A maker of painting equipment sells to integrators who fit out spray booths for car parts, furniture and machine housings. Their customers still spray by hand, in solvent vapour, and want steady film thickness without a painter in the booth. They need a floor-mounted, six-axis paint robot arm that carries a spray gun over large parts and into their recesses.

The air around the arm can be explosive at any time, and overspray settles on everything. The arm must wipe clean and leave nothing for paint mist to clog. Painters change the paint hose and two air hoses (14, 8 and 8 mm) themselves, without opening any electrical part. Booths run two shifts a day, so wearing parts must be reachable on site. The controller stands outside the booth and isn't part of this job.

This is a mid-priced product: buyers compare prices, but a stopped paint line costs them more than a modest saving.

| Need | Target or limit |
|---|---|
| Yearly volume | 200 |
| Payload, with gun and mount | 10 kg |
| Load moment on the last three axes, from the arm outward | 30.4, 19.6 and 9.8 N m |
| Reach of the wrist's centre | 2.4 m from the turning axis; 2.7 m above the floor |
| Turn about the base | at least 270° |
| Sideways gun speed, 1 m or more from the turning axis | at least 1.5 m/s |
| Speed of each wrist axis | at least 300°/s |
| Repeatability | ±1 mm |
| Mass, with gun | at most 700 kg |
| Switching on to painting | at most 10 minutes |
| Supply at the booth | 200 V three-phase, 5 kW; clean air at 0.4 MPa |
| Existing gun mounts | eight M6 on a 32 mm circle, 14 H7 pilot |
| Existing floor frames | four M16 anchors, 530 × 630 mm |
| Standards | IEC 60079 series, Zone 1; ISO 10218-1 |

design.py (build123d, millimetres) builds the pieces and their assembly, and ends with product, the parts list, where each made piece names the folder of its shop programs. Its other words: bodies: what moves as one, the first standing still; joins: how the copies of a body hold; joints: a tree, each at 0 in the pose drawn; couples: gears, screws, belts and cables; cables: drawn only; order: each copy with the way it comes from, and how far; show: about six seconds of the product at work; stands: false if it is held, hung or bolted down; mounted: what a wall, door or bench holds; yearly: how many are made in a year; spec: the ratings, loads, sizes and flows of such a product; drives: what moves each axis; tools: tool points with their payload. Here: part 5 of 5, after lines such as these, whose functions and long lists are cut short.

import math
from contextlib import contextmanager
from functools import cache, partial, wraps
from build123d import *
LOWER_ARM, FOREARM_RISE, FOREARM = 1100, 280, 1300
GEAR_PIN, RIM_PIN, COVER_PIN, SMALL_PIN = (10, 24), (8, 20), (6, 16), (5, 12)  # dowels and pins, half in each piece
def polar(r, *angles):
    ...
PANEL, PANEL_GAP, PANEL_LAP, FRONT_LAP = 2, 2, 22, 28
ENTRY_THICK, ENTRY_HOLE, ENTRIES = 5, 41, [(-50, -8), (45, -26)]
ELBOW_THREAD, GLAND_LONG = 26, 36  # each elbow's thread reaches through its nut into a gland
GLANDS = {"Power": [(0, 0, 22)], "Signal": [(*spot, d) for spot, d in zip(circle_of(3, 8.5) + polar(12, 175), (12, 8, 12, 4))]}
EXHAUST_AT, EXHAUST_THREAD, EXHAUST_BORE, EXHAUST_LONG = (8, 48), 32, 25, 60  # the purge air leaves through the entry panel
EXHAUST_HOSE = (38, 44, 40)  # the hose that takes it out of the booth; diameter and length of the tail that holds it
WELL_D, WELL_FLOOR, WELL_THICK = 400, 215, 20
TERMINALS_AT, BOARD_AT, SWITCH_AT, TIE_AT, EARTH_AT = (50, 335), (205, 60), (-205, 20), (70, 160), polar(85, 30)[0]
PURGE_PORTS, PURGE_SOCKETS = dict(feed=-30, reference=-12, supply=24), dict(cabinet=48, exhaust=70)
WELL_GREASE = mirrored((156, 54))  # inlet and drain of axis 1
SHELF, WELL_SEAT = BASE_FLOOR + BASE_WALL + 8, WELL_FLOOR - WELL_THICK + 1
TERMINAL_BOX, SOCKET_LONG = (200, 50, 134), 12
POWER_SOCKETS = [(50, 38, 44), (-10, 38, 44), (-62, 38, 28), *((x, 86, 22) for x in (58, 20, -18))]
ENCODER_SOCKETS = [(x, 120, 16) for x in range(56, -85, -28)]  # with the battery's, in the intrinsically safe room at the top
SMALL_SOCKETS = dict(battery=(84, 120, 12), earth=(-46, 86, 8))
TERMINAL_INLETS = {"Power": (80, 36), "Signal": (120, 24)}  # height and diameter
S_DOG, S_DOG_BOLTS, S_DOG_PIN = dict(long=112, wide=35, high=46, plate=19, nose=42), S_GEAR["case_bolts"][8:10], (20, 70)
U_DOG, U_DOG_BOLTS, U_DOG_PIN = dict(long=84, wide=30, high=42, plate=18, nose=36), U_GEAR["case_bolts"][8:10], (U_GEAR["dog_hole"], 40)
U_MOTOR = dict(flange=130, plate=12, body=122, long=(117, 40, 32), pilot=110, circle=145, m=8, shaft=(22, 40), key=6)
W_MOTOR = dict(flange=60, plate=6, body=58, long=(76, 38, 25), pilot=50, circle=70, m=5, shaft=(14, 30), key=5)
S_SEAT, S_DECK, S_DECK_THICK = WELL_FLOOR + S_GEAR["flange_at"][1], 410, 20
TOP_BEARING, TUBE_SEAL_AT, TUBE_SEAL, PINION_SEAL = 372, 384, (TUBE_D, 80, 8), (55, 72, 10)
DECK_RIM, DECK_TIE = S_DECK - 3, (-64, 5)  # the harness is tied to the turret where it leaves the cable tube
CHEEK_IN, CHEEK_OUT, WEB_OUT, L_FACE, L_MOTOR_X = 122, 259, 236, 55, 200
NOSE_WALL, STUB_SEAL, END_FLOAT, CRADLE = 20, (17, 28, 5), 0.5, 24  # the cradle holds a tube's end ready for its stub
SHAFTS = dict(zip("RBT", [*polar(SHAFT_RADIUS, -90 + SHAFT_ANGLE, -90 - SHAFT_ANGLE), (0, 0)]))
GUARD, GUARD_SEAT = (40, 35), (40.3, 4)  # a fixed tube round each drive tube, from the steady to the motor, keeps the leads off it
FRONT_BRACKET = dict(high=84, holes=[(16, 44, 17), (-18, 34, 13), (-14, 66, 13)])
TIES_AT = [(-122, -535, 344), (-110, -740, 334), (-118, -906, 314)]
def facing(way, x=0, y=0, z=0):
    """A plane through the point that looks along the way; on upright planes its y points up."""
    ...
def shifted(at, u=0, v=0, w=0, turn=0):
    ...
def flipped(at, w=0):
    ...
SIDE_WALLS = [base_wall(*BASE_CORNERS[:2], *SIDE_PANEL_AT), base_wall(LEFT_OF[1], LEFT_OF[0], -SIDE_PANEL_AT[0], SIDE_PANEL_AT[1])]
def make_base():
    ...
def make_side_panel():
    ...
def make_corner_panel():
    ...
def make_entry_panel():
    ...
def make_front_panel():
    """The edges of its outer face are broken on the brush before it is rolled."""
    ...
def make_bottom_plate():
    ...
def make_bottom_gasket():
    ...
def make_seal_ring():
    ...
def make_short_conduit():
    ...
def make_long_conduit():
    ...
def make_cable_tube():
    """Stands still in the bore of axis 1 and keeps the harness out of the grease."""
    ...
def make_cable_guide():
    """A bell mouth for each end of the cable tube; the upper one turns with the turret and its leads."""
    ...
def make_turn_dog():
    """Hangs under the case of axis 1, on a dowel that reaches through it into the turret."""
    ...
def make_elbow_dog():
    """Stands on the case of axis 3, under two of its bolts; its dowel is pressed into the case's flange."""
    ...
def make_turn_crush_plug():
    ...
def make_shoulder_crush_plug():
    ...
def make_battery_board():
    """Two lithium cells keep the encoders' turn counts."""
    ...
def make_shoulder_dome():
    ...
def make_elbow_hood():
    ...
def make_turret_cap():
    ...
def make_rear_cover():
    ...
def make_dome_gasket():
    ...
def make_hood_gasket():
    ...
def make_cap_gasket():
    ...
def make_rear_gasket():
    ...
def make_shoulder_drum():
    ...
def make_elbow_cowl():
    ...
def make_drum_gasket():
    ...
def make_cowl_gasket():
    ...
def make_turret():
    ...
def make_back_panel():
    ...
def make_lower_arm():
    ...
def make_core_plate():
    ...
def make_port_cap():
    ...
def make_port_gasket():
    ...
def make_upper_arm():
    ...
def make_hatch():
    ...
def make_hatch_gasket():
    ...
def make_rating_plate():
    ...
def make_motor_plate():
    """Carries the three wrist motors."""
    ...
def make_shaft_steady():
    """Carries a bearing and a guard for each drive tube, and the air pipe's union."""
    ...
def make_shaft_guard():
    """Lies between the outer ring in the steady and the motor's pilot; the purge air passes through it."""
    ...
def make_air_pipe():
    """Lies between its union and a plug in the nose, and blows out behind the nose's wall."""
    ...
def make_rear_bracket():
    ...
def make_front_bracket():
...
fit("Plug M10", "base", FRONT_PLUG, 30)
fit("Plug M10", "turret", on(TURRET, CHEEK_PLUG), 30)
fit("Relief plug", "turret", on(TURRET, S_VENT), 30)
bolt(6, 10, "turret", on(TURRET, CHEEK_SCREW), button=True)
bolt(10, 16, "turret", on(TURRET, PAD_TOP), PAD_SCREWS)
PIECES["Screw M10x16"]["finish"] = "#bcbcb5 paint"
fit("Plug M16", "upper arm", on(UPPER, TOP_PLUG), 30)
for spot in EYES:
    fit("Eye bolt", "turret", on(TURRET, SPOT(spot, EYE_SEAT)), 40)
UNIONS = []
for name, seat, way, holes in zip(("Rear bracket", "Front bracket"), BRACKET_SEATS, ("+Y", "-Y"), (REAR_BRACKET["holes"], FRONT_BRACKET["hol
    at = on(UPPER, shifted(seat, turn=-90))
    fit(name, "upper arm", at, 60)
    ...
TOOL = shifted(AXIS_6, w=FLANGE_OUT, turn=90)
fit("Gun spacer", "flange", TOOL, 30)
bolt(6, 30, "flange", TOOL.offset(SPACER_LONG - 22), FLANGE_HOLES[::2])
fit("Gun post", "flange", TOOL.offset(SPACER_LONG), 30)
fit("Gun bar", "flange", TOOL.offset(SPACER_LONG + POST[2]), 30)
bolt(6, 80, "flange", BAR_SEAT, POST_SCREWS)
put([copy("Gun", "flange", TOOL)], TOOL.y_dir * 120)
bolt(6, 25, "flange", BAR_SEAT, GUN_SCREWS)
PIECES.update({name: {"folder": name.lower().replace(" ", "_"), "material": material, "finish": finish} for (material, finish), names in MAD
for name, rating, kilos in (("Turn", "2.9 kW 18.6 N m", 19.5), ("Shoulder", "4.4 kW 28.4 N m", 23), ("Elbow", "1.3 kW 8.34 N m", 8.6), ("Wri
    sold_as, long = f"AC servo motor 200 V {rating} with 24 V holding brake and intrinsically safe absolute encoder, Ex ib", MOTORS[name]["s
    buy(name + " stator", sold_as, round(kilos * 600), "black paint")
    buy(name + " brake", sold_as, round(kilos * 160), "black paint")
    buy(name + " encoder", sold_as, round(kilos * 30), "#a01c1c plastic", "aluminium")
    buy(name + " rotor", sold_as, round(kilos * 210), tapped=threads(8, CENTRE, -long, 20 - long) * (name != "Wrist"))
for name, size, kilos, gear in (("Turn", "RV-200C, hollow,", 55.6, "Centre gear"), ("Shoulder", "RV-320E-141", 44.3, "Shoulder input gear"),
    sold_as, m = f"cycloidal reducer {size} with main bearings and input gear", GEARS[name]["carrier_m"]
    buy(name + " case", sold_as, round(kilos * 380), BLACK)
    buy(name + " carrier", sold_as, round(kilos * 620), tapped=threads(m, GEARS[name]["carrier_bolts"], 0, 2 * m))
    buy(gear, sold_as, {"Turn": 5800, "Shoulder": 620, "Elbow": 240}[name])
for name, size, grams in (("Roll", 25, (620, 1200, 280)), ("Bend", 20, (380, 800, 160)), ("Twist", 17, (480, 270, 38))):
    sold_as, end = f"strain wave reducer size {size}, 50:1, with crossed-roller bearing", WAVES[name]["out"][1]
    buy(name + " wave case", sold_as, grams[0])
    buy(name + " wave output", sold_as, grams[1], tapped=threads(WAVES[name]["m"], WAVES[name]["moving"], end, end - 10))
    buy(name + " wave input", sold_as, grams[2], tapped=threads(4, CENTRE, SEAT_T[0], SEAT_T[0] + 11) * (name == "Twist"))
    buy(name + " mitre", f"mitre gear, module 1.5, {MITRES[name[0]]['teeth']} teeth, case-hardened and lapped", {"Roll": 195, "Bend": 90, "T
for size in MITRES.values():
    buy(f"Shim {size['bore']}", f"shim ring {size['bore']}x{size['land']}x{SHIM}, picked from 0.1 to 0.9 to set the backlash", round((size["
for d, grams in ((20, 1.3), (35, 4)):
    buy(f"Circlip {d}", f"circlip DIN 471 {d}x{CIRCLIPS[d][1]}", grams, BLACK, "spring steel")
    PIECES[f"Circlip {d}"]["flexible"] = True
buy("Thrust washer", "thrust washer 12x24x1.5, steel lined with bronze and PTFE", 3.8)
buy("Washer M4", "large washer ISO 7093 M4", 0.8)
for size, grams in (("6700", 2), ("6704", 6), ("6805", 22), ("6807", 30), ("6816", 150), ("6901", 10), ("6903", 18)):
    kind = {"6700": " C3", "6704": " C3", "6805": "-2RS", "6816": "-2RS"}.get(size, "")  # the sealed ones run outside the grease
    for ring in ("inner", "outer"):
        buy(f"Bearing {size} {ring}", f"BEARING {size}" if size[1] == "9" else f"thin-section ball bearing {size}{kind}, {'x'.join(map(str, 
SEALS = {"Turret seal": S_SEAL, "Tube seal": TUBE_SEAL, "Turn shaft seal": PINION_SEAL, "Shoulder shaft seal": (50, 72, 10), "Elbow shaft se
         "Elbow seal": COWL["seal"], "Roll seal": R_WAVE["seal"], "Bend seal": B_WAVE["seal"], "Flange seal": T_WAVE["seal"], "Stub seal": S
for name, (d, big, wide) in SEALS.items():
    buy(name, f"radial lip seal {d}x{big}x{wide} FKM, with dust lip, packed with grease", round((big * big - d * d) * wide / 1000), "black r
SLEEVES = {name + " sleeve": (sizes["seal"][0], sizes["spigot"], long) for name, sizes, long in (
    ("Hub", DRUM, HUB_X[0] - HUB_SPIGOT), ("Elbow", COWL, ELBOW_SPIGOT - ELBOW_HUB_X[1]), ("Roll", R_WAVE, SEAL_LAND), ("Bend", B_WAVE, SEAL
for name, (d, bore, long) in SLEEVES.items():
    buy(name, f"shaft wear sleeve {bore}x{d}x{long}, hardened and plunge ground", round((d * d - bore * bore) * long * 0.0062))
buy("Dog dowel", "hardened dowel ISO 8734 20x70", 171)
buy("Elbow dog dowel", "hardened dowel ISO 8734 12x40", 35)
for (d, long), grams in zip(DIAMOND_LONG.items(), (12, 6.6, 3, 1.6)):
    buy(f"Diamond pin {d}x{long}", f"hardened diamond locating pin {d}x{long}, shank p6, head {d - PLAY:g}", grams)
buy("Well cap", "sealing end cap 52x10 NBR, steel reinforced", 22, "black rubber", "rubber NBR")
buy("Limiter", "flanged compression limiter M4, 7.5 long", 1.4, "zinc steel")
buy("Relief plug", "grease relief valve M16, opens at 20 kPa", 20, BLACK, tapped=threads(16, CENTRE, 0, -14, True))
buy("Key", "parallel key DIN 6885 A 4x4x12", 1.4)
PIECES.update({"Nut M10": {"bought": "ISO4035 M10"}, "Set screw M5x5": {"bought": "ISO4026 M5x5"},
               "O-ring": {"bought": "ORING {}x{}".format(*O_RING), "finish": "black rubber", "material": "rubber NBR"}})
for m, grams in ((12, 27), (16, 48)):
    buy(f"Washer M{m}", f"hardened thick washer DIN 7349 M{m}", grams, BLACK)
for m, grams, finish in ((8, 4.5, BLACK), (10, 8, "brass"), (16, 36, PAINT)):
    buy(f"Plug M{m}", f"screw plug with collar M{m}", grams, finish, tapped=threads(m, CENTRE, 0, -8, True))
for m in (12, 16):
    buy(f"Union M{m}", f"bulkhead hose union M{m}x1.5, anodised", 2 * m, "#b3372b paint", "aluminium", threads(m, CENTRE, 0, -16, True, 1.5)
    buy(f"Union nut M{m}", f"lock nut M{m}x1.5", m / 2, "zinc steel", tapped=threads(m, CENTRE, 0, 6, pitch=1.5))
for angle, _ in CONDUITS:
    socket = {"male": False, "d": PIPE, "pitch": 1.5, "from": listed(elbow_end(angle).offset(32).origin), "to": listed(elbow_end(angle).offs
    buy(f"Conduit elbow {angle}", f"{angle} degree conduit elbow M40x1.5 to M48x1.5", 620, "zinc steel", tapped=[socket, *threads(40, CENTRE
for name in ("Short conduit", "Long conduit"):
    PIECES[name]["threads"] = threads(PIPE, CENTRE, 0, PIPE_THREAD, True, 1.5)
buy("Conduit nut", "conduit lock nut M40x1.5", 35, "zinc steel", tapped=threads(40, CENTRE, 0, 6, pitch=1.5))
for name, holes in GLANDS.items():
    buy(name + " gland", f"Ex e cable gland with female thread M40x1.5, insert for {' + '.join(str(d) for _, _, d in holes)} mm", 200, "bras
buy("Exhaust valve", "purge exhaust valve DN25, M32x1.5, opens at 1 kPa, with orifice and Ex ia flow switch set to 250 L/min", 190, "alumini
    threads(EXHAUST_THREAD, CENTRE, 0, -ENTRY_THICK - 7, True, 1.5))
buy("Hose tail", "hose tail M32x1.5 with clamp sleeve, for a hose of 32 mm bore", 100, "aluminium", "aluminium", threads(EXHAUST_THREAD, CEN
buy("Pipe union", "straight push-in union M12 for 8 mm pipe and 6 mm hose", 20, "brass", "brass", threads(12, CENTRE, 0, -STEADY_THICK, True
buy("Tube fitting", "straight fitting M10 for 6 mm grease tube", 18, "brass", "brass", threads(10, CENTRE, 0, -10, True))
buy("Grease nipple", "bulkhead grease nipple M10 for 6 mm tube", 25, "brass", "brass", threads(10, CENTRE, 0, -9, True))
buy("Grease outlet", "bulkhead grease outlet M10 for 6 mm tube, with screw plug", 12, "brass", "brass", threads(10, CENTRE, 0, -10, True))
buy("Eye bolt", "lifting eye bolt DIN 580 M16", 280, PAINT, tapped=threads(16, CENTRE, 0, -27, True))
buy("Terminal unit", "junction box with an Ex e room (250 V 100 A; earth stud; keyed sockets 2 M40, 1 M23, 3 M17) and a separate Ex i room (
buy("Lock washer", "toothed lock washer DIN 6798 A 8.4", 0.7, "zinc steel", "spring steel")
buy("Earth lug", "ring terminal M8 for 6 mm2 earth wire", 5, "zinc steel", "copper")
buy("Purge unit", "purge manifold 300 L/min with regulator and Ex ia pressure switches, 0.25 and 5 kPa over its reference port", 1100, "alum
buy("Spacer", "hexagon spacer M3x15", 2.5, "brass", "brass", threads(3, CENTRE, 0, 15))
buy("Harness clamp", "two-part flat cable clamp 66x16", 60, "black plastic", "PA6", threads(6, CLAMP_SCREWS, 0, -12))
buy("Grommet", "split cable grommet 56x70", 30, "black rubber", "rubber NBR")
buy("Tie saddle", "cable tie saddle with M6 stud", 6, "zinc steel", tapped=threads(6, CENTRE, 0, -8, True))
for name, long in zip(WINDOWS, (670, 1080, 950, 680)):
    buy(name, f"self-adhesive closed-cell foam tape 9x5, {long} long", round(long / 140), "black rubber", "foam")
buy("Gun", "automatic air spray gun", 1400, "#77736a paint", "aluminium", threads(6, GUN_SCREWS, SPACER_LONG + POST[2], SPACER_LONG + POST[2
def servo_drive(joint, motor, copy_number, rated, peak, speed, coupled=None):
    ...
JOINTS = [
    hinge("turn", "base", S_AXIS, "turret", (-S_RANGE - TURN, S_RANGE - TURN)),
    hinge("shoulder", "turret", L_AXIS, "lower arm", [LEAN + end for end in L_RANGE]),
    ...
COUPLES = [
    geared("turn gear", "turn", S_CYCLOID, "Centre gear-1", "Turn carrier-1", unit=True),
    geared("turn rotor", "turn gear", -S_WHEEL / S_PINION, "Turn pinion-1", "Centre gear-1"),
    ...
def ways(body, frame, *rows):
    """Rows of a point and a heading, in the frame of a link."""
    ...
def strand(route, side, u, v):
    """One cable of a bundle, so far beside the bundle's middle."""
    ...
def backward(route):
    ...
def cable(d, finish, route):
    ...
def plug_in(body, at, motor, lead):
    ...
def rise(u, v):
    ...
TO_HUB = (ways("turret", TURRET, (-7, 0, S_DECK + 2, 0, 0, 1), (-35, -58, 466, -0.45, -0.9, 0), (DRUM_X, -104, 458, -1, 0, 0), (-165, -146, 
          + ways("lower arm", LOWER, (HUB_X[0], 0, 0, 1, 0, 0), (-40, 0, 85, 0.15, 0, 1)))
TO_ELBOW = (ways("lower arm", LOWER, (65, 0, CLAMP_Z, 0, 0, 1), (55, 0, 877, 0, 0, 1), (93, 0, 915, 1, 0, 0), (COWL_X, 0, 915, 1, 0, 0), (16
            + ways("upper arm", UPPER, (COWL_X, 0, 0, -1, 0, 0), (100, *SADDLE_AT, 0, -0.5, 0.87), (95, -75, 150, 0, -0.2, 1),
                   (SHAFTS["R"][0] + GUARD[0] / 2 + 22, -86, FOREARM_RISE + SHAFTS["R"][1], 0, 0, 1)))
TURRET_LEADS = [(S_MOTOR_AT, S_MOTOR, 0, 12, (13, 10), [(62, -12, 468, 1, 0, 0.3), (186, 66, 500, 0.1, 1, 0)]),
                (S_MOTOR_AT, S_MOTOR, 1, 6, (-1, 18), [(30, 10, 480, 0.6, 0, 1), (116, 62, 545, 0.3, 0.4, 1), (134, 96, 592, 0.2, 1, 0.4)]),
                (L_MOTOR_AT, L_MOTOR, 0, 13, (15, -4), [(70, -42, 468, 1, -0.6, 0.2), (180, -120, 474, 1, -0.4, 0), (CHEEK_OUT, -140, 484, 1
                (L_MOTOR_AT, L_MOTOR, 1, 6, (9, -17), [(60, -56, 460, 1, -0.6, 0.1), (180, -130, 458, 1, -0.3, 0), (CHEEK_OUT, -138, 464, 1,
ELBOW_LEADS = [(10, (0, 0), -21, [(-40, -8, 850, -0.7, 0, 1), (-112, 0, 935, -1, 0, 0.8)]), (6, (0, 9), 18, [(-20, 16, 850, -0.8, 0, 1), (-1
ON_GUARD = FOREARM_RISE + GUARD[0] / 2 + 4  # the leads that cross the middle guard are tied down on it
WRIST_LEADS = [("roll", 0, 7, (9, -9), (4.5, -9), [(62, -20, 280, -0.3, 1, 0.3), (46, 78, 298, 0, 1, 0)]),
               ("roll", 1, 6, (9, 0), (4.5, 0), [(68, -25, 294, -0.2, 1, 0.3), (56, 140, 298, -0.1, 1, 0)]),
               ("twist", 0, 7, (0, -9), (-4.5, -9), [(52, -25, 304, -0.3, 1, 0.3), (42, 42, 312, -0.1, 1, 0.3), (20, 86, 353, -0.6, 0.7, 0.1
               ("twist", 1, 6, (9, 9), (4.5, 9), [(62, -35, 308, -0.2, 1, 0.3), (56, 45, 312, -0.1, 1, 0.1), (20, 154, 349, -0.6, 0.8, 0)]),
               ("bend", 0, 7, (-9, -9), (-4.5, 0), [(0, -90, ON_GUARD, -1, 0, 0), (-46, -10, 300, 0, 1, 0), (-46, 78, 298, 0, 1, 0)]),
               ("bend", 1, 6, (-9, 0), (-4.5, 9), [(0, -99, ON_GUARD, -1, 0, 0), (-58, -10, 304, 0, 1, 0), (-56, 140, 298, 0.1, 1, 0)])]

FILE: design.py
HARNESS = [(d, place, ways("turret", TURRET, *rows) + plug_in("turret", at, motor, lead)) for at, motor, lead, d, place, rows in TURRET_LEADS]
for lead, (d, (u, v), beside, rows) in enumerate(ELBOW_LEADS):
    HARNESS.append((d, (u - 7, v), strand(TO_HUB, ACROSS, u, v)[1:] + strand(TO_ELBOW[:1], ACROSS, 0, beside) + ways("lower arm", LOWER, *rows) + plug_in("lower arm", U_MOTOR_AT, U_MOTOR, lead)))
for axis, lead, d, (u, v), flat_place, rows in WRIST_LEADS:
    HARNESS.append((d, (u - 7, v), strand(TO_HUB, ACROSS, u, v)[1:] + strand(TO_ELBOW, ACROSS, *flat_place) + ways("upper arm", UPPER, *rows) + plug_in("upper arm", W_MOTORS_AT[axis], W_MOTOR, lead)))
# Purge air: the feed blows out under the rear cover, with branches to the forearm's nose, the hood, the dome, the turret's cap and the base's rear.
# It flows back round the leads, through cowl, lower arm, drum and cable tube, into the base, which is sealed and under pressure too, and leaves by the exhaust valve, whose hose takes it out of the booth.
FEED_HUB, FEED_ARM = strand(TO_HUB, ACROSS, -9, 9), strand(TO_ELBOW[:1], ACROSS, 0, 27) + strand(TO_ELBOW, ACROSS, 0, 18)[1:]
FEED_PLACE = (-16, 9)
FEED = FEED_HUB[1:] + FEED_ARM + ways("upper arm", UPPER, (0, -108, ON_GUARD + 1, -1, 0, 0), (-48, -20, 315, 0, 1, 0), (-48, 50, 313, 0, 1, 0), (-70, 180, 318, 0, 1, 0))
BRANCHES = [[FEED_ARM[-1][:2] + ((FEED_ARM[-1][2] - BACK).normalized(),), *ways("upper arm", PIPE_UNION.location, (0, 0, 18, 0, 0, -1))],
            [FEED_ARM[0], *ways("lower arm", LOWER, (-20, 30, 845, -0.8, 0, 1), (-150, 28, 925, -1, 0, 0.25), (-205, 40, 990, -0.2, 0.1, 1))],
            [FEED_HUB[1][:2] + ((FEED_HUB[1][2] * -1 + ACROSS * 1.2).normalized(),),
             *ways("turret", TURRET, (60, -66, 448, 1, -0.4, 0), (180, -144, 452, 1, -0.3, 0), (CHEEK_OUT, -152, 452, 1, -0.1, 0.1), (340, -200, 486, 1, -0.6, 0.4))],
            [rise(*FEED_PLACE)[-1], *ways("turret", TURRET, (-24, 12, 490, -0.1, 0, 1), (-46, 14, 640, -0.1, 0, 1))]]
FEED_BOW = ways("base", GROUND, (-60, 120, 42, 0.3, 1, 0), (10, 222, 44, 1, 0, 0))
BRANCHES.append([FEED_BOW[0], *ways("base", GROUND, (-92, 300, 30, 0, 1, 0), (-60, 420, 30, 1, 0.5, 0))])


def purge_port(name):
    return ways("base", SPOT(SWITCH_AT, SHELF).location, (30, PURGE_PORTS[name], 13, 1, 0, 0))


HOSE_RUN = ways("upper arm", UPPER, *((*spot, 0, -1, -0.08) for spot in TIES_AT))
LOOP = (ways("upper arm", UPPER, (-140, -1098, 225, 0.1, -0.15, -1), (-124, -1088, 160, 0.3, 0.2, -1))
        + ways("upper arm", TURRET, (-100, -716, 860, 0, 0.1, -1), (-120, -745, 686, -0.1, -0.5, -1), (-135, -830, 620, -0.2, -1, -0.2), (-160, -940, 625, -0.2, -1, 0.2)))
HOSES = [(14, "#b9bcba plastic", (0, -6), 0), (8, "#3a3c3e plastic", (-6, 6), -15), (8, "#6a6d70 plastic", (6, 6), 15)]  # paint, atomising air, trigger air


def hose_ends(rear, front, m, across, place):
    """From union to union along the forearm, and from there in the wrapped loop to the gun."""
    run = ways("upper arm", rear.location, (0, 0, 2 * m + 5, 0, 0, 1)) + strand(HOSE_RUN, ACROSS, *place) + ways("upper arm", front.location, (0, 0, 2 * m + 5, 0, 0, -1))
    loop = ways("upper arm", front.location, (0, 0, -16 - 1.6 * m, 0, 0, -1)) + strand(LOOP, ACROSS, place[0] * 0.8, place[1] * 0.8)
    return run, loop + ways("flange", TOOL.location, (across, 143, 106 if across else 110, 0, 0, -1))


def socket(x, z, _):
    return ways("base", SPOT(TERMINALS_AT, SHELF).location, (x, -TERMINAL_BOX[1] / 2 - SOCKET_LONG, z, 0, -1, 0))


def entry(name, k):
    """In through a conduit's elbow and one hole of its gland."""
    (x, y), (u, v, _) = ENTRIES[list(GLANDS).index(name)], GLANDS[name][k]
    return ways("base", ENTRY_WALL.location, (x + u, y - v, 12, 0, 0, -1), (x + u, y - v, -PANEL - 6 - GLAND_LONG, 0, 0, -1))


def purge_socket(name):
    return ways("base", SPOT(SWITCH_AT, SHELF).location, (15, 24, PURGE_SOCKETS[name], -1, 0, 0))


def guard_tie(axis, y, angle, wide, thick):
    """Slantwise round a guard and the leads that cross it on the side at this angle."""
    at, r = shifted(facing("-Y", 0, y, FOREARM_RISE), *SHAFTS[axis], turn=angle), GUARD[0] / 2 + 1.5
    rows = [(-r, 0, 0, 0, -r, -wide), (0, -r, -wide, 1, 0, 0), (r + thick, 0, 0, 0, 1, 2), (0, r, wide, -1, 0, 0), (-r, 2, 1, 0, -r, -wide)]
    return cable(3, "white plastic", ways("upper arm", UPPER * at.location, *rows))


def inlet(name):
    return ways("base", SPOT(TERMINALS_AT, SHELF).location, (-TERMINAL_BOX[0] / 2 - 6, 0, TERMINAL_INLETS[name][0], 1, 0, 0))


def tie(route, k, round_it):
    """Round a bundle, from its saddle and back to it."""
    spot = lambda u, v: strand(route, ACROSS, u, v)[k]
    headings = (0, -1), (0.5, -0.87), (1, 0), (0.5, 0.87), (0, 1)
    return cable(3, "white plastic", [(*spot(u, v)[:2], spot(u + du, v + dv)[1] - spot(u, v)[1]) for (u, v), (du, dv) in zip(round_it, headings)])


# Rails, all from the cabinet outside the booth (three-phase 200/220 V, 5 kVA). One conduit has the 22 mm power cable; the other has the air hose and
# two screened, light blue cables, which carry only intrinsically safe circuits: 12 mm to the terminal unit's Ex i room, 8 mm to the purge unit.
#   motor power: 200 V three-phase from one servo amplifier an axis, behind a 30 A breaker and two contactors in series;
#     each amplifier trips on overload. Peak currents and cores, the fourth of which earths the motor's case and with it the link:
#     turn 56 A, 4 x 3.5 mm2; shoulder 84 A, 4 x 5.5 mm2; elbow 28 A, 4 x 2 mm2; roll, bend and twist 8.5 A each, 4 x 0.75 mm2
#   brakes: 24 V DC, 3.3 A in all, one relay output an axis, on two more cores of each power lead
#   encoders, Ex ib: 5 V DC, 0.2 A each, and a serial pair to each amplifier, both through barriers in the cabinet, and 3.6 V from the battery board;
#     every core of the light blue 6 mm leads is intrinsically safe
#   purge, Ex ia: the purge unit's low and high pressure switches and the exhaust's flow switch, each on a barrier input of its own. A 12 mm hose brings air at 0.4 MPa.
#     The cabinet's valve blows 300 L/min through the rooms (300 L) at 2.3 kPa, for six changes in 6 minutes. Its timer runs only while the flow switch is made,
#     and begins again if that drops; the switch must be open before the air comes. Then the valve holds 0.5 kPa, and only then power and 5 V come on
#   stop circuit: stop buttons and enabling switch drop both contactors and the brake relays; under 0.25 kPa the encoders' 5 V drops too, and over 5 kPa the air.
SAFE_BLUE = "#8cc4ea plastic"
SOCKETS = [spot for pair in zip(POWER_SOCKETS, ENCODER_SOCKETS) for spot in pair]
CABLES = [cable(d, "black rubber" if d > 6 else SAFE_BLUE, socket(*spot) + rise(*place) + route) for spot, (d, place, route) in zip(SOCKETS, HARNESS)]
CABLES += [cable(22, "black rubber", entry("Power", 0) + inlet("Power")),
           cable(12, SAFE_BLUE, entry("Signal", 0) + ways("base", GROUND, (-136, 282, 134, 0.75, 0.65, 0.2)) + inlet("Signal")),
           cable(5, SAFE_BLUE, socket(*SMALL_SOCKETS["battery"]) + ways("base", GROUND, (125, 190, 130, -0.2, -1, -0.2), (98, 92, 105, 0, -1, 0), (140, 58, 90, 1, 0, -0.1), (177, 60, 54, 0, 0, -1))),
           cable(8, SAFE_BLUE, entry("Signal", 1) + ways("base", GROUND, (-106, 190, 100, 0.5, -1, -0.3), (-100, 100, 80, -0.2, -1, -0.1)) + purge_socket("cabinet")),
           cable(5, SAFE_BLUE, ways("base", EXHAUST.location, (0, 0, EXHAUST_LONG, 0, 0, 1)) + ways("base", GROUND, (-120, 200, 160, 0.2, -1, -0.5), (-102, 100, 104, -0.2, -1, -0.3)) + purge_socket("exhaust")),
           cable(5, "#8fb52a plastic", socket(*SMALL_SOCKETS["earth"]) + ways("base", GROUND, (62, 200, 160, 0.2, -1, 0.3)) + ways("base", EARTH.location, (-24, 0, 5.3, 1, 0, 0)))]  # earth
CABLES.append(cable(12, "#2a6fb5 plastic", entry("Signal", 2) + ways("base", GROUND, (-130, 190, 96, 0.5, -1, -0.4), (-96, 96, 48, 0, -1, -0.2)) + backward(purge_port("supply"))))
# The exhaust's antistatic hose runs on, for up to 10 m, to clean air outside the booth; like the cables, it is drawn only near the base
CABLES.append(cable(EXHAUST_HOSE[0], "black rubber", ways("base", flipped(EXHAUST, -ENTRY_THICK).location, (0, 0, EXHAUST_HOSE[2], 0, 0, 1))
                    + ways("base", GROUND, (-352, 500, 206, 0, 1, 0), (-352, 667, 206, 0, 1, 0))))
# The pressure switches stand in the purged room, so a tube brings them clean air from outside the booth; it runs on through the conduit with the cables, and ends open beside the cabinet
CABLES.append(cable(4, "#2a6fb5 plastic", entry("Signal", 3) + ways("base", GROUND, (-92, 206, 66, 0.6, -1, 0), (-84, 118, 46, 0, -1, -0.5)) + backward(purge_port("reference"))))
CABLES.append(cable(8, "#2a6fb5 plastic", purge_port("feed") + FEED_BOW + rise(*FEED_PLACE) + FEED))
CABLES += [cable(6, "#2a6fb5 plastic", route) for route in BRANCHES]
# Grease for axis 1 goes in at the nipple, rises from the well through the reducer, over the gears, and leaves at the turret's front, whose relief plug is taken out for this; the other side panel has the drain.
for wall, (x, y) in zip(SIDE_WALLS, WELL_GREASE):  # long enough to lay the panel aside
    CABLES.append(cable(6, "white plastic", ways("base", wall.location, (0, 0, -9, 0, 0, -1)) + ways("base", GROUND, (1.5 * x, y + 60, 130, -x, 60, 0), (x, y + 45, 125, -0.2 * x, -200, 0),
                                                                                                  (x, y, WELL_FLOOR - WELL_THICK - 18, 0, 0, 1))))
CABLES += [tie(TO_ELBOW, -3, [(-8, 25), (-11, -10), (0, -15), (11, -10), (8, 25)]), guard_tie("R", -90, 0, 22, 36), guard_tie("T", -99, 90, 16, 10),
           tie(ways("base", GROUND, (*TIE_AT, SHELF + 28, 0, 1, 0)), 0, [(-14, 22), (-22, -12), (0, -25), (22, -12), (14, 22)]),
           cable(3, "white plastic", ways("turret", TURRET, (*DECK_TIE, S_DECK + 3, 1, -0.6, 0), *((25 * c, 25 * s, S_DECK + 4, -s, c, 0) for c, s in polar(1, 240, 355, 110)), (*DECK_TIE, S_DECK + 3, -1, -0.4, 0)))]
for rear, front, (_, _, hole), (d, finish, place, across) in zip(*UNIONS, FRONT_BRACKET["holes"], HOSES):
    CABLES += [cable(d, finish, route) for route in hose_ends(rear, front, hole - 1, across, place)]
CABLES += [cable(25, "#aeb4ba plastic", LOOP[1:]),  # spiral wrap
           cable(16, "#aeb4ba plastic", LOOP[-1:] + ways("upper arm", TURRET, (-168, -985, 560, 0, -0.1, -1), (-169, -983, 341, 0, 0.1, -1))),
           cable(4, "#3d9a5c plastic", ways("upper arm", UPPER, (-150, -169, 357, 0, -0.3, 1), (-158, -222, 418, 0, -1, 0), (-166, -278, 360, 0, -0.1, -1), (-159, -262, 306, 0, 0.5, -1))),
           cable(5, "white plastic", ways("upper arm", UPPER, (-128, -950, 330, -0.3, 0, 1), (-160, -1000, 358, -0.4, -1, 0), (-172, -1022, 334, 0, -0.3, -1)))]
CABLES += [cable(3, "white plastic", ways("upper arm", UPPER, *((x + 15 * c, y, z + 15 * s, -s, 0, c) for c, s in polar(1, 0, 90, 180, 270, 350)))) for x, y, z in TIES_AT]  # ties round the hoses

if __name__ == "__main__":
    assembly = Compound(children=[
        AT["Base"][0] * make_base(),  # Base-1
        AT["Battery board"][0] * make_battery_board(),  # Battery board-1
        AT["Seal ring"][0] * make_seal_ring(),  # Seal ring-1
        AT["Turret"][0] * make_turret(),  # Turret-1
        AT["Cable tube"][0] * make_cable_tube(),  # Cable tube-1
        *[at * make_cable_guide() for at in AT["Cable guide"]],  # Cable guide
        AT["Turn dog"][0] * make_turn_dog(),  # Turn dog-1
        *[at * make_turn_crush_plug() for at in AT["Turn crush plug"]],  # Turn crush plug
        *[at * make_shoulder_crush_plug() for at in AT["Shoulder crush plug"]],  # Shoulder crush plug
        AT["Elbow dog"][0] * make_elbow_dog(),  # Elbow dog-1
        AT["Bottom gasket"][0] * make_bottom_gasket(),  # Bottom gasket-1
        AT["Bottom plate"][0] * make_bottom_plate(),  # Bottom plate-1
        AT["Turn pinion"][0] * make_turn_pinion(),  # Turn pinion-1
        AT["Lower arm"][0] * make_lower_arm(),  # Lower arm-1
        *[at * make_core_plate() for at in AT["Core plate"]],  # Core plate
        AT["Upper arm"][0] * make_upper_arm(),  # Upper arm-1
        AT["Shaft steady"][0] * make_shaft_steady(),  # Shaft steady-1
        *[at * make_shaft_guard() for at in AT["Shaft guard"]],  # Shaft guard
        AT["Air pipe"][0] * make_air_pipe(),  # Air pipe-1
        AT["Wrist base"][0] * make_wrist_base(),  # Wrist base-1
        AT["Roll tube"][0] * make_roll_tube(),  # Roll tube-1
        AT["Roll wheel"][0] * make_roll_wheel(),  # Roll wheel-1
        *[at * make_pinion_stub() for at in AT["Pinion stub"]],  # Pinion stub
        *[at * make_wrist_pinion() for at in AT["Wrist pinion"]],  # Wrist pinion
        *[at * make_drive_tube() for at in AT["Drive tube"]],  # Drive tube
        *[at * make_tube_collar() for at in AT["Tube collar"]],  # Tube collar
        *[at * make_motor_sleeve() for at in AT["Motor sleeve"]],  # Motor sleeve
        AT["Bend tube"][0] * make_bend_tube(),  # Bend tube-1
        AT["Bend wheel"][0] * make_bend_wheel(),  # Bend wheel-1
        AT["Twist stub"][0] * make_twist_stub(),  # Twist stub-1
        AT["Wrist knee"][0] * make_wrist_knee(),  # Wrist knee-1
        *[at * make_peep_gasket() for at in AT["Peep gasket"]],  # Peep gasket
        *[at * make_peep_plate() for at in AT["Peep plate"]],  # Peep plate
        AT["Cross tube"][0] * make_cross_tube(),  # Cross tube-1
        AT["Cross shaft"][0] * make_cross_shaft(),  # Cross shaft-1
        AT["Bend housing"][0] * make_bend_housing(),  # Bend housing-1
        AT["Drop shaft"][0] * make_drop_shaft(),  # Drop shaft-1
        AT["Cross spacer"][0] * make_cross_spacer(),  # Cross spacer-1
        AT["Drop spacer"][0] * make_drop_spacer(),  # Drop spacer-1
        AT["Twist housing"][0] * make_twist_housing(),  # Twist housing-1
        AT["Tool flange"][0] * make_tool_flange(),  # Tool flange-1
        AT["Flange cap"][0] * make_flange_cap(),  # Flange cap-1
        AT["Bend gasket"][0] * make_bend_gasket(),  # Bend gasket-1
        AT["Bend lid"][0] * make_bend_lid(),  # Bend lid-1
        AT["Twist gasket"][0] * make_twist_gasket(),  # Twist gasket-1
        AT["Twist lid"][0] * make_twist_lid(),  # Twist lid-1
        AT["Motor plate"][0] * make_motor_plate(),  # Motor plate-1
        AT["Rear gasket"][0] * make_rear_gasket(),  # Rear gasket-1
        AT["Rear cover"][0] * make_rear_cover(),  # Rear cover-1
        AT["Hood gasket"][0] * make_hood_gasket(),  # Hood gasket-1
        AT["Elbow hood"][0] * make_elbow_hood(),  # Elbow hood-1
        AT["Dome gasket"][0] * make_dome_gasket(),  # Dome gasket-1
        AT["Shoulder dome"][0] * make_shoulder_dome(),  # Shoulder dome-1
        AT["Cap gasket"][0] * make_cap_gasket(),  # Cap gasket-1
        AT["Turret cap"][0] * make_turret_cap(),  # Turret cap-1
        AT["Port gasket"][0] * make_port_gasket(),  # Port gasket-1
        AT["Port cap"][0] * make_port_cap(),  # Port cap-1
        AT["Drum gasket"][0] * make_drum_gasket(),  # Drum gasket-1
        AT["Shoulder drum"][0] * make_shoulder_drum(),  # Shoulder drum-1
        AT["Cowl gasket"][0] * make_cowl_gasket(),  # Cowl gasket-1
        AT["Elbow cowl"][0] * make_elbow_cowl(),  # Elbow cowl-1
        AT["Hatch gasket"][0] * make_hatch_gasket(),  # Hatch gasket-1
        AT["Hatch"][0] * make_hatch(),  # Hatch-1
        AT["Rating plate"][0] * make_rating_plate(),  # Rating plate-1
        AT["Front panel"][0] * make_front_panel(),  # Front panel-1
        AT["Back panel"][0] * make_back_panel(),  # Back panel-1
        *[at * make_side_panel() for at in AT["Side panel"]],  # Side panel
        AT["Corner panel"][0] * make_corner_panel(),  # Corner panel-1
        AT["Entry panel"][0] * make_entry_panel(),  # Entry panel-1
        AT["Short conduit"][0] * make_short_conduit(),  # Short conduit-1

        AT["Long conduit"][0] * make_long_conduit(),  # Long conduit-1
        AT["Rear bracket"][0] * make_rear_bracket(),  # Rear bracket-1
        AT["Front bracket"][0] * make_front_bracket(),  # Front bracket-1
        AT["Gun spacer"][0] * make_gun_spacer(),  # Gun spacer-1
        AT["Gun post"][0] * make_gun_post(),  # Gun post-1
        AT["Gun bar"][0] * make_gun_bar(),  # Gun bar-1
        AT["Earth lug"][0] * make_earth_lug(),  # Earth lug-1
        AT["Lock washer"][0] * make_lock_washer(),  # Lock washer-1
        AT["Terminal unit"][0] * make_terminal_unit(),  # Terminal unit-1
        AT["Purge unit"][0] * make_purge_unit(),  # Purge unit-1
        AT["Exhaust valve"][0] * make_exhaust_valve(),  # Exhaust valve-1
        AT["Hose tail"][0] * make_hose_tail(),  # Hose tail-1
        AT["Pipe union"][0] * make_pipe_union(),  # Pipe union-1
        *[at * make_tube_fitting() for at in AT["Tube fitting"]],  # Tube fitting
        *[at * make_spacer() for at in AT["Spacer"]],  # Spacer
        AT["Turret seal"][0] * make_seal(*SEALS["Turret seal"]),  # Turret seal-1
        AT["Tube seal"][0] * make_seal(*SEALS["Tube seal"]),  # Tube seal-1
        AT["Bearing 6816 inner"][0] * make_ring("6816", False),  # Bearing 6816 inner-1
        AT["Bearing 6816 outer"][0] * make_ring("6816", True),  # Bearing 6816 outer-1
        AT["Turn case"][0] * make_case("Turn"),  # Turn case-1
        AT["Turn carrier"][0] * make_carrier("Turn"),  # Turn carrier-1
        AT["Centre gear"][0] * make_centre_gear(),  # Centre gear-1
        AT["Well cap"][0] * make_well_cap(),  # Well cap-1
        AT["O-ring"][0] * make_o_ring(),  # O-ring-1
        *[at * make_limiter() for at in AT["Limiter"]],  # Limiter
        AT["Turn shaft seal"][0] * make_seal(*PINION_SEAL),  # Turn shaft seal-1
        AT["Relief plug"][0] * make_relief_plug(),  # Relief plug-1
        AT["Turn stator"][0] * make_stator("Turn"),  # Turn stator-1
        AT["Turn brake"][0] * make_brake("Turn"),  # Turn brake-1
        AT["Turn encoder"][0] * make_encoder("Turn"),  # Turn encoder-1
        AT["Turn rotor"][0] * make_rotor("Turn"),  # Turn rotor-1
        AT["Shoulder case"][0] * make_case("Shoulder"),  # Shoulder case-1
        AT["Shoulder carrier"][0] * make_carrier("Shoulder"),  # Shoulder carrier-1
        AT["Shoulder shaft seal"][0] * make_seal(*SEALS["Shoulder shaft seal"]),  # Shoulder shaft seal-1
        AT["Shoulder stator"][0] * make_stator("Shoulder"),  # Shoulder stator-1
        AT["Shoulder brake"][0] * make_brake("Shoulder"),  # Shoulder brake-1
        AT["Shoulder encoder"][0] * make_encoder("Shoulder"),  # Shoulder encoder-1
        AT["Shoulder rotor"][0] * make_rotor("Shoulder"),  # Shoulder rotor-1
        AT["Shoulder input gear"][0] * make_input_gear("Shoulder"),  # Shoulder input gear-1
        *[at * make_plug(10) for at in AT["Plug M10"]],  # Plug M10
        AT["Harness clamp"][0] * make_harness_clamp(),  # Harness clamp-1
        *[at * make_washer(16) for at in AT["Washer M16"]],  # Washer M16
        AT["Elbow case"][0] * make_case("Elbow"),  # Elbow case-1
        AT["Elbow carrier"][0] * make_carrier("Elbow"),  # Elbow carrier-1
        AT["Elbow shaft seal"][0] * make_seal(*SEALS["Elbow shaft seal"]),  # Elbow shaft seal-1
        AT["Elbow stator"][0] * make_stator("Elbow"),  # Elbow stator-1
        AT["Elbow brake"][0] * make_brake("Elbow"),  # Elbow brake-1
        AT["Elbow encoder"][0] * make_encoder("Elbow"),  # Elbow encoder-1
        AT["Elbow rotor"][0] * make_rotor("Elbow"),  # Elbow rotor-1
        AT["Elbow input gear"][0] * make_input_gear("Elbow"),  # Elbow input gear-1
        *[at * make_washer(12) for at in AT["Washer M12"]],  # Washer M12
        *[at * make_tie_saddle() for at in AT["Tie saddle"]],  # Tie saddle
        *[at * make_ring("6805", False) for at in AT["Bearing 6805 inner"]],  # Bearing 6805 inner
        *[at * make_ring("6805", True) for at in AT["Bearing 6805 outer"]],  # Bearing 6805 outer
        *[at * make_ring("6807", False) for at in AT["Bearing 6807 inner"]],  # Bearing 6807 inner
        *[at * make_ring("6807", True) for at in AT["Bearing 6807 outer"]],  # Bearing 6807 outer
        *[at * make_key() for at in AT["Key"]],  # Key
        *[at * make_mitre("R") for at in AT["Roll mitre"]],  # Roll mitre
        *[at * make_ring("6901", False) for at in AT["Bearing 6901 inner"]],  # Bearing 6901 inner
        *[at * make_ring("6901", True) for at in AT["Bearing 6901 outer"]],  # Bearing 6901 outer
        *[at * make_ring("6903", False) for at in AT["Bearing 6903 inner"]],  # Bearing 6903 inner
        *[at * make_ring("6903", True) for at in AT["Bearing 6903 outer"]],  # Bearing 6903 outer
        *[at * make_seal(*STUB_SEAL) for at in AT["Stub seal"]],  # Stub seal
        AT["Hub sleeve"][0] * make_wear_sleeve(*SLEEVES["Hub sleeve"]),  # Hub sleeve-1
        AT["Elbow sleeve"][0] * make_wear_sleeve(*SLEEVES["Elbow sleeve"]),  # Elbow sleeve-1
        AT["Roll sleeve"][0] * make_wear_sleeve(*SLEEVES["Roll sleeve"]),  # Roll sleeve-1
        AT["Bend sleeve"][0] * make_wear_sleeve(*SLEEVES["Bend sleeve"]),  # Bend sleeve-1
        *[at * make_dowel(*S_DOG_PIN) for at in AT["Dog dowel"]],  # Dog dowel
        AT["Elbow dog dowel"][0] * make_dowel(*U_DOG_PIN),  # Elbow dog dowel-1
        *[at * make_diamond_pin(GEAR_PIN[0]) for at in AT["Diamond pin 10x26"]],  # Diamond pin 10x26
        *[at * make_diamond_pin(RIM_PIN[0]) for at in AT["Diamond pin 8x22"]],  # Diamond pin 8x22
        *[at * make_diamond_pin(COVER_PIN[0]) for at in AT["Diamond pin 6x18"]],  # Diamond pin 6x18
        *[at * make_diamond_pin(SMALL_PIN[0]) for at in AT["Diamond pin 5x14"]],  # Diamond pin 5x14
        *[at * make_dowel(*RIM_PIN) for at in AT["Dowel 8x20"]],  # Dowel 8x20
        *[at * make_dowel(*COVER_PIN) for at in AT["Dowel 6x16"]],  # Dowel 6x16
        *[at * make_dowel(*SMALL_PIN) for at in AT["Dowel 5x12"]],  # Dowel 5x12
        *[at * make_set_screw() for at in AT["Set screw M5x5"]],  # Set screw M5x5
        *[at * make_ring("6704", False) for at in AT["Bearing 6704 inner"]],  # Bearing 6704 inner
        *[at * make_ring("6704", True) for at in AT["Bearing 6704 outer"]],  # Bearing 6704 outer
        *[at * make_mitre("B") for at in AT["Bend mitre"]],  # Bend mitre
        *[at * make_ring("6700", False) for at in AT["Bearing 6700 inner"]],  # Bearing 6700 inner
        *[at * make_ring("6700", True) for at in AT["Bearing 6700 outer"]],  # Bearing 6700 outer
        *[at * make_mitre("T") for at in AT["Twist mitre"]],  # Twist mitre
        *[at * make_shim("R") for at in AT["Shim 35"]],  # Shim 35
        *[at * make_shim("B") for at in AT["Shim 20"]],  # Shim 20
        *[at * make_shim("T") for at in AT["Shim 10"]],  # Shim 10
        *[at * make_circlip(35) for at in AT["Circlip 35"]],  # Circlip 35
        *[at * make_circlip(20) for at in AT["Circlip 20"]],  # Circlip 20
        *[at * make_washer(4) for at in AT["Washer M4"]],  # Washer M4
        AT["Thrust washer"][0] * make_thrust_washer(),  # Thrust washer-1
        AT["Roll wave case"][0] * make_wave_case("Roll"),  # Roll wave case-1
        AT["Roll wave output"][0] * make_wave_output("Roll"),  # Roll wave output-1
        AT["Roll wave input"][0] * make_wave_input("Roll"),  # Roll wave input-1
        AT["Roll seal"][0] * make_seal(*SEALS["Roll seal"]),  # Roll seal-1
        AT["Bend wave case"][0] * make_wave_case("Bend"),  # Bend wave case-1
        AT["Bend wave output"][0] * make_wave_output("Bend"),  # Bend wave output-1
        AT["Bend wave input"][0] * make_wave_input("Bend"),  # Bend wave input-1
        AT["Bend seal"][0] * make_seal(*SEALS["Bend seal"]),  # Bend seal-1
        AT["Twist wave case"][0] * make_wave_case("Twist"),  # Twist wave case-1
        AT["Twist wave output"][0] * make_wave_output("Twist"),  # Twist wave output-1
        AT["Twist wave input"][0] * make_wave_input("Twist"),  # Twist wave input-1
        AT["Flange seal"][0] * make_seal(*SEALS["Flange seal"]),  # Flange seal-1
        *[at * make_plug(8) for at in AT["Plug M8"]],  # Plug M8
        *[at * make_stator("Wrist") for at in AT["Wrist stator"]],  # Wrist stator
        *[at * make_brake("Wrist") for at in AT["Wrist brake"]],  # Wrist brake
        *[at * make_encoder("Wrist") for at in AT["Wrist encoder"]],  # Wrist encoder
        *[at * make_rotor("Wrist") for at in AT["Wrist rotor"]],  # Wrist rotor
        AT["Grommet"][0] * make_grommet(),  # Grommet-1
        AT["Hub seal"][0] * make_seal(*SEALS["Hub seal"]),  # Hub seal-1
        AT["Elbow seal"][0] * make_seal(*SEALS["Elbow seal"]),  # Elbow seal-1
        AT["Foam tape"][0] * make_foam_tape("Foam tape"),  # Foam tape-1
        AT["Front tape"][0] * make_foam_tape("Front tape"),  # Front tape-1
        *[at * make_foam_tape("Side tape") for at in AT["Side tape"]],  # Side tape
        *[at * make_foam_tape("Corner tape") for at in AT["Corner tape"]],  # Corner tape
        AT["Grease nipple"][0] * make_nipple(),  # Grease nipple-1
        AT["Grease outlet"][0] * make_grease_outlet(),  # Grease outlet-1
        AT["Power gland"][0] * make_cable_gland("Power"),  # Power gland-1
        AT["Signal gland"][0] * make_cable_gland("Signal"),  # Signal gland-1
        *[at * make_nut(10, 16, 5) for at in AT["Nut M10"]],  # Nut M10
        AT["Conduit elbow 90"][0] * make_conduit_elbow(90),  # Conduit elbow 90-1
        *[at * make_nut(40, 50, 6) for at in AT["Conduit nut"]],  # Conduit nut
        AT["Conduit elbow 60"][0] * make_conduit_elbow(60),  # Conduit elbow 60-1
        AT["Plug M16"][0] * make_plug(16),  # Plug M16-1
        *[at * make_eye_bolt() for at in AT["Eye bolt"]],  # Eye bolt
        *[at * make_union(16) for at in AT["Union M16"]],  # Union M16
        *[at * make_nut(16, 21, 6) for at in AT["Union nut M16"]],  # Union nut M16
        *[at * make_union(12) for at in AT["Union M12"]],  # Union M12
        *[at * make_nut(12, 17, 6) for at in AT["Union nut M12"]],  # Union nut M12
        AT["Gun"][0] * make_gun(),  # Gun-1
        AT["Screw M8x12"][0] * make_screw(8, 12),  # Screw M8x12-1
        *[at * make_screw(5, 20) for at in AT["Screw M5x20"]],  # Screw M5x20
        *[at * make_screw(5, 35) for at in AT["Screw M5x35"]],  # Screw M5x35
        *[at * make_screw(3, 8) for at in AT["Screw M3x8"]],  # Screw M3x8
        *[at * make_screw(3, 25) for at in AT["Screw M3x25"]],  # Screw M3x25
        *[at * make_screw(6, 12) for at in AT["Screw M6x12"]],  # Screw M6x12
        *[at * make_screw(16, 45) for at in AT["Screw M16x45"]],  # Screw M16x45
        *[at * make_screw(4, 16) for at in AT["Screw M4x16"]],  # Screw M4x16
        *[at * make_screw(4, 10) for at in AT["Screw M4x10"]],  # Screw M4x10
        *[at * make_screw(12, 45) for at in AT["Screw M12x45"]],  # Screw M12x45
        *[at * make_screw(12, 50) for at in AT["Screw M12x50"]],  # Screw M12x50
        *[at * make_screw(10, 16) for at in AT["Screw M10x16"]],  # Screw M10x16
        *[at * make_screw(6, 12, True) for at in AT["Button screw M6x12"]],  # Button screw M6x12
        *[at * make_screw(8, 35) for at in AT["Screw M8x35"]],  # Screw M8x35
        *[at * make_screw(12, 35) for at in AT["Screw M12x35"]],  # Screw M12x35
        *[at * make_screw(12, 40) for at in AT["Screw M12x40"]],  # Screw M12x40
        *[at * make_screw(6, 22) for at in AT["Screw M6x22"]],  # Screw M6x22
        *[at * make_screw(16, 55) for at in AT["Screw M16x55"]],  # Screw M16x55
        *[at * make_screw(10, 35) for at in AT["Screw M10x35"]],  # Screw M10x35
        *[at * make_screw(10, 45) for at in AT["Screw M10x45"]],  # Screw M10x45
        *[at * make_screw(8, 25) for at in AT["Screw M8x25"]],  # Screw M8x25
        *[at * make_screw(6, 20) for at in AT["Screw M6x20"]],  # Screw M6x20
        *[at * make_screw(6, 25) for at in AT["Screw M6x25"]],  # Screw M6x25
        *[at * make_screw(3, 8, True) for at in AT["Button screw M3x8"]],  # Button screw M3x8
        *[at * make_screw(4, 20) for at in AT["Screw M4x20"]],  # Screw M4x20
        *[at * make_screw(5, 18) for at in AT["Screw M5x18"]],  # Screw M5x18
        *[at * make_screw(4, 18) for at in AT["Screw M4x18"]],  # Screw M4x18
        *[at * make_screw(3, 12) for at in AT["Screw M3x12"]],  # Screw M3x12
        *[at * make_screw(4, 12) for at in AT["Screw M4x12"]],  # Screw M4x12
        *[at * make_screw(5, 16) for at in AT["Screw M5x16"]],  # Screw M5x16
        *[at * make_screw(8, 20) for at in AT["Screw M8x20"]],  # Screw M8x20
        *[at * make_screw(5, 10, True) for at in AT["Button screw M5x10"]],  # Button screw M5x10
        *[at * make_screw(6, 10, True) for at in AT["Button screw M6x10"]],  # Button screw M6x10
        *[at * make_screw(6, 30) for at in AT["Screw M6x30"]],  # Screw M6x30
        *[at * make_screw(6, 80) for at in AT["Screw M6x80"]],  # Screw M6x80
    ])

product = {
    "name": "Six-axis paint robot", "yearly": 200, "pieces": PIECES, "bodies": BODIES, "joins": JOINS, "joints": JOINTS, "couples": COUPLES,
    # Each rating is the lower of the reducer's and of the motor's through its gearing. The twist motor turns with roll as well as with bend
    "drives": [servo_drive("turn", "Turn", 1, 1960, 4900, 124), servo_drive("shoulder", "Shoulder", 1, 3136, 7840, 127), servo_drive("elbow", "Elbow", 1, 1070, 2695, 112),
               servo_drive("roll", "Wrist", 1, 51, 127, 360), servo_drive("bend", "Wrist", 2, 33, 73, 360, "roll"), servo_drive("twist", "Wrist", 3, 21, 44, 360, "bend")],
    "tools": [{"on": "Tool flange-1", "at": listed(TOOL.origin), "payload_kg": 10}],
    "cables": CABLES, "order": ORDER[0], "stands": False, "mounted": ["Base-1"],
    "show": [{"move": dict(zip(("turn", "shoulder", "elbow", "roll", "bend", "twist"), angles)), "seconds": seconds} for angles, seconds in (
        ((-21, 45, 83, -29, 20, -25), 1.4), ((29, 45, 83, -25, -15, 29), 1.1),
        ((29, 44, 64, -7, -15, 29), 0.4), ((-21, 44, 64, -11, 20, -25), 1.1),
        ((-21, 50, 53, 5, 20, -25), 0.4), ((29, 49, 53, 9, -15, 29), 1.1), ((0, 0, 0, 0, 0, 0), 1.2))],
    "spec": {"grams": 563000, "volts": 200, "watts": 5000, "mates": [["Tool flange-1", "PCD 32"]],
             "flows": [{"of": "air", "bar": 0.023, "in": listed(FEED[-1][1]), "out": listed(EXHAUST.offset(-ENTRY_THICK - 4).origin), "bore": 16}],  # the purge, from the rear cover to the exhaust valve
             "loads": [{"joint": "roll", "newton_metres": 30.4}, {"joint": "bend", "newton_metres": 19.6}, {"joint": "twist", "newton_metres": 9.8}]},
}
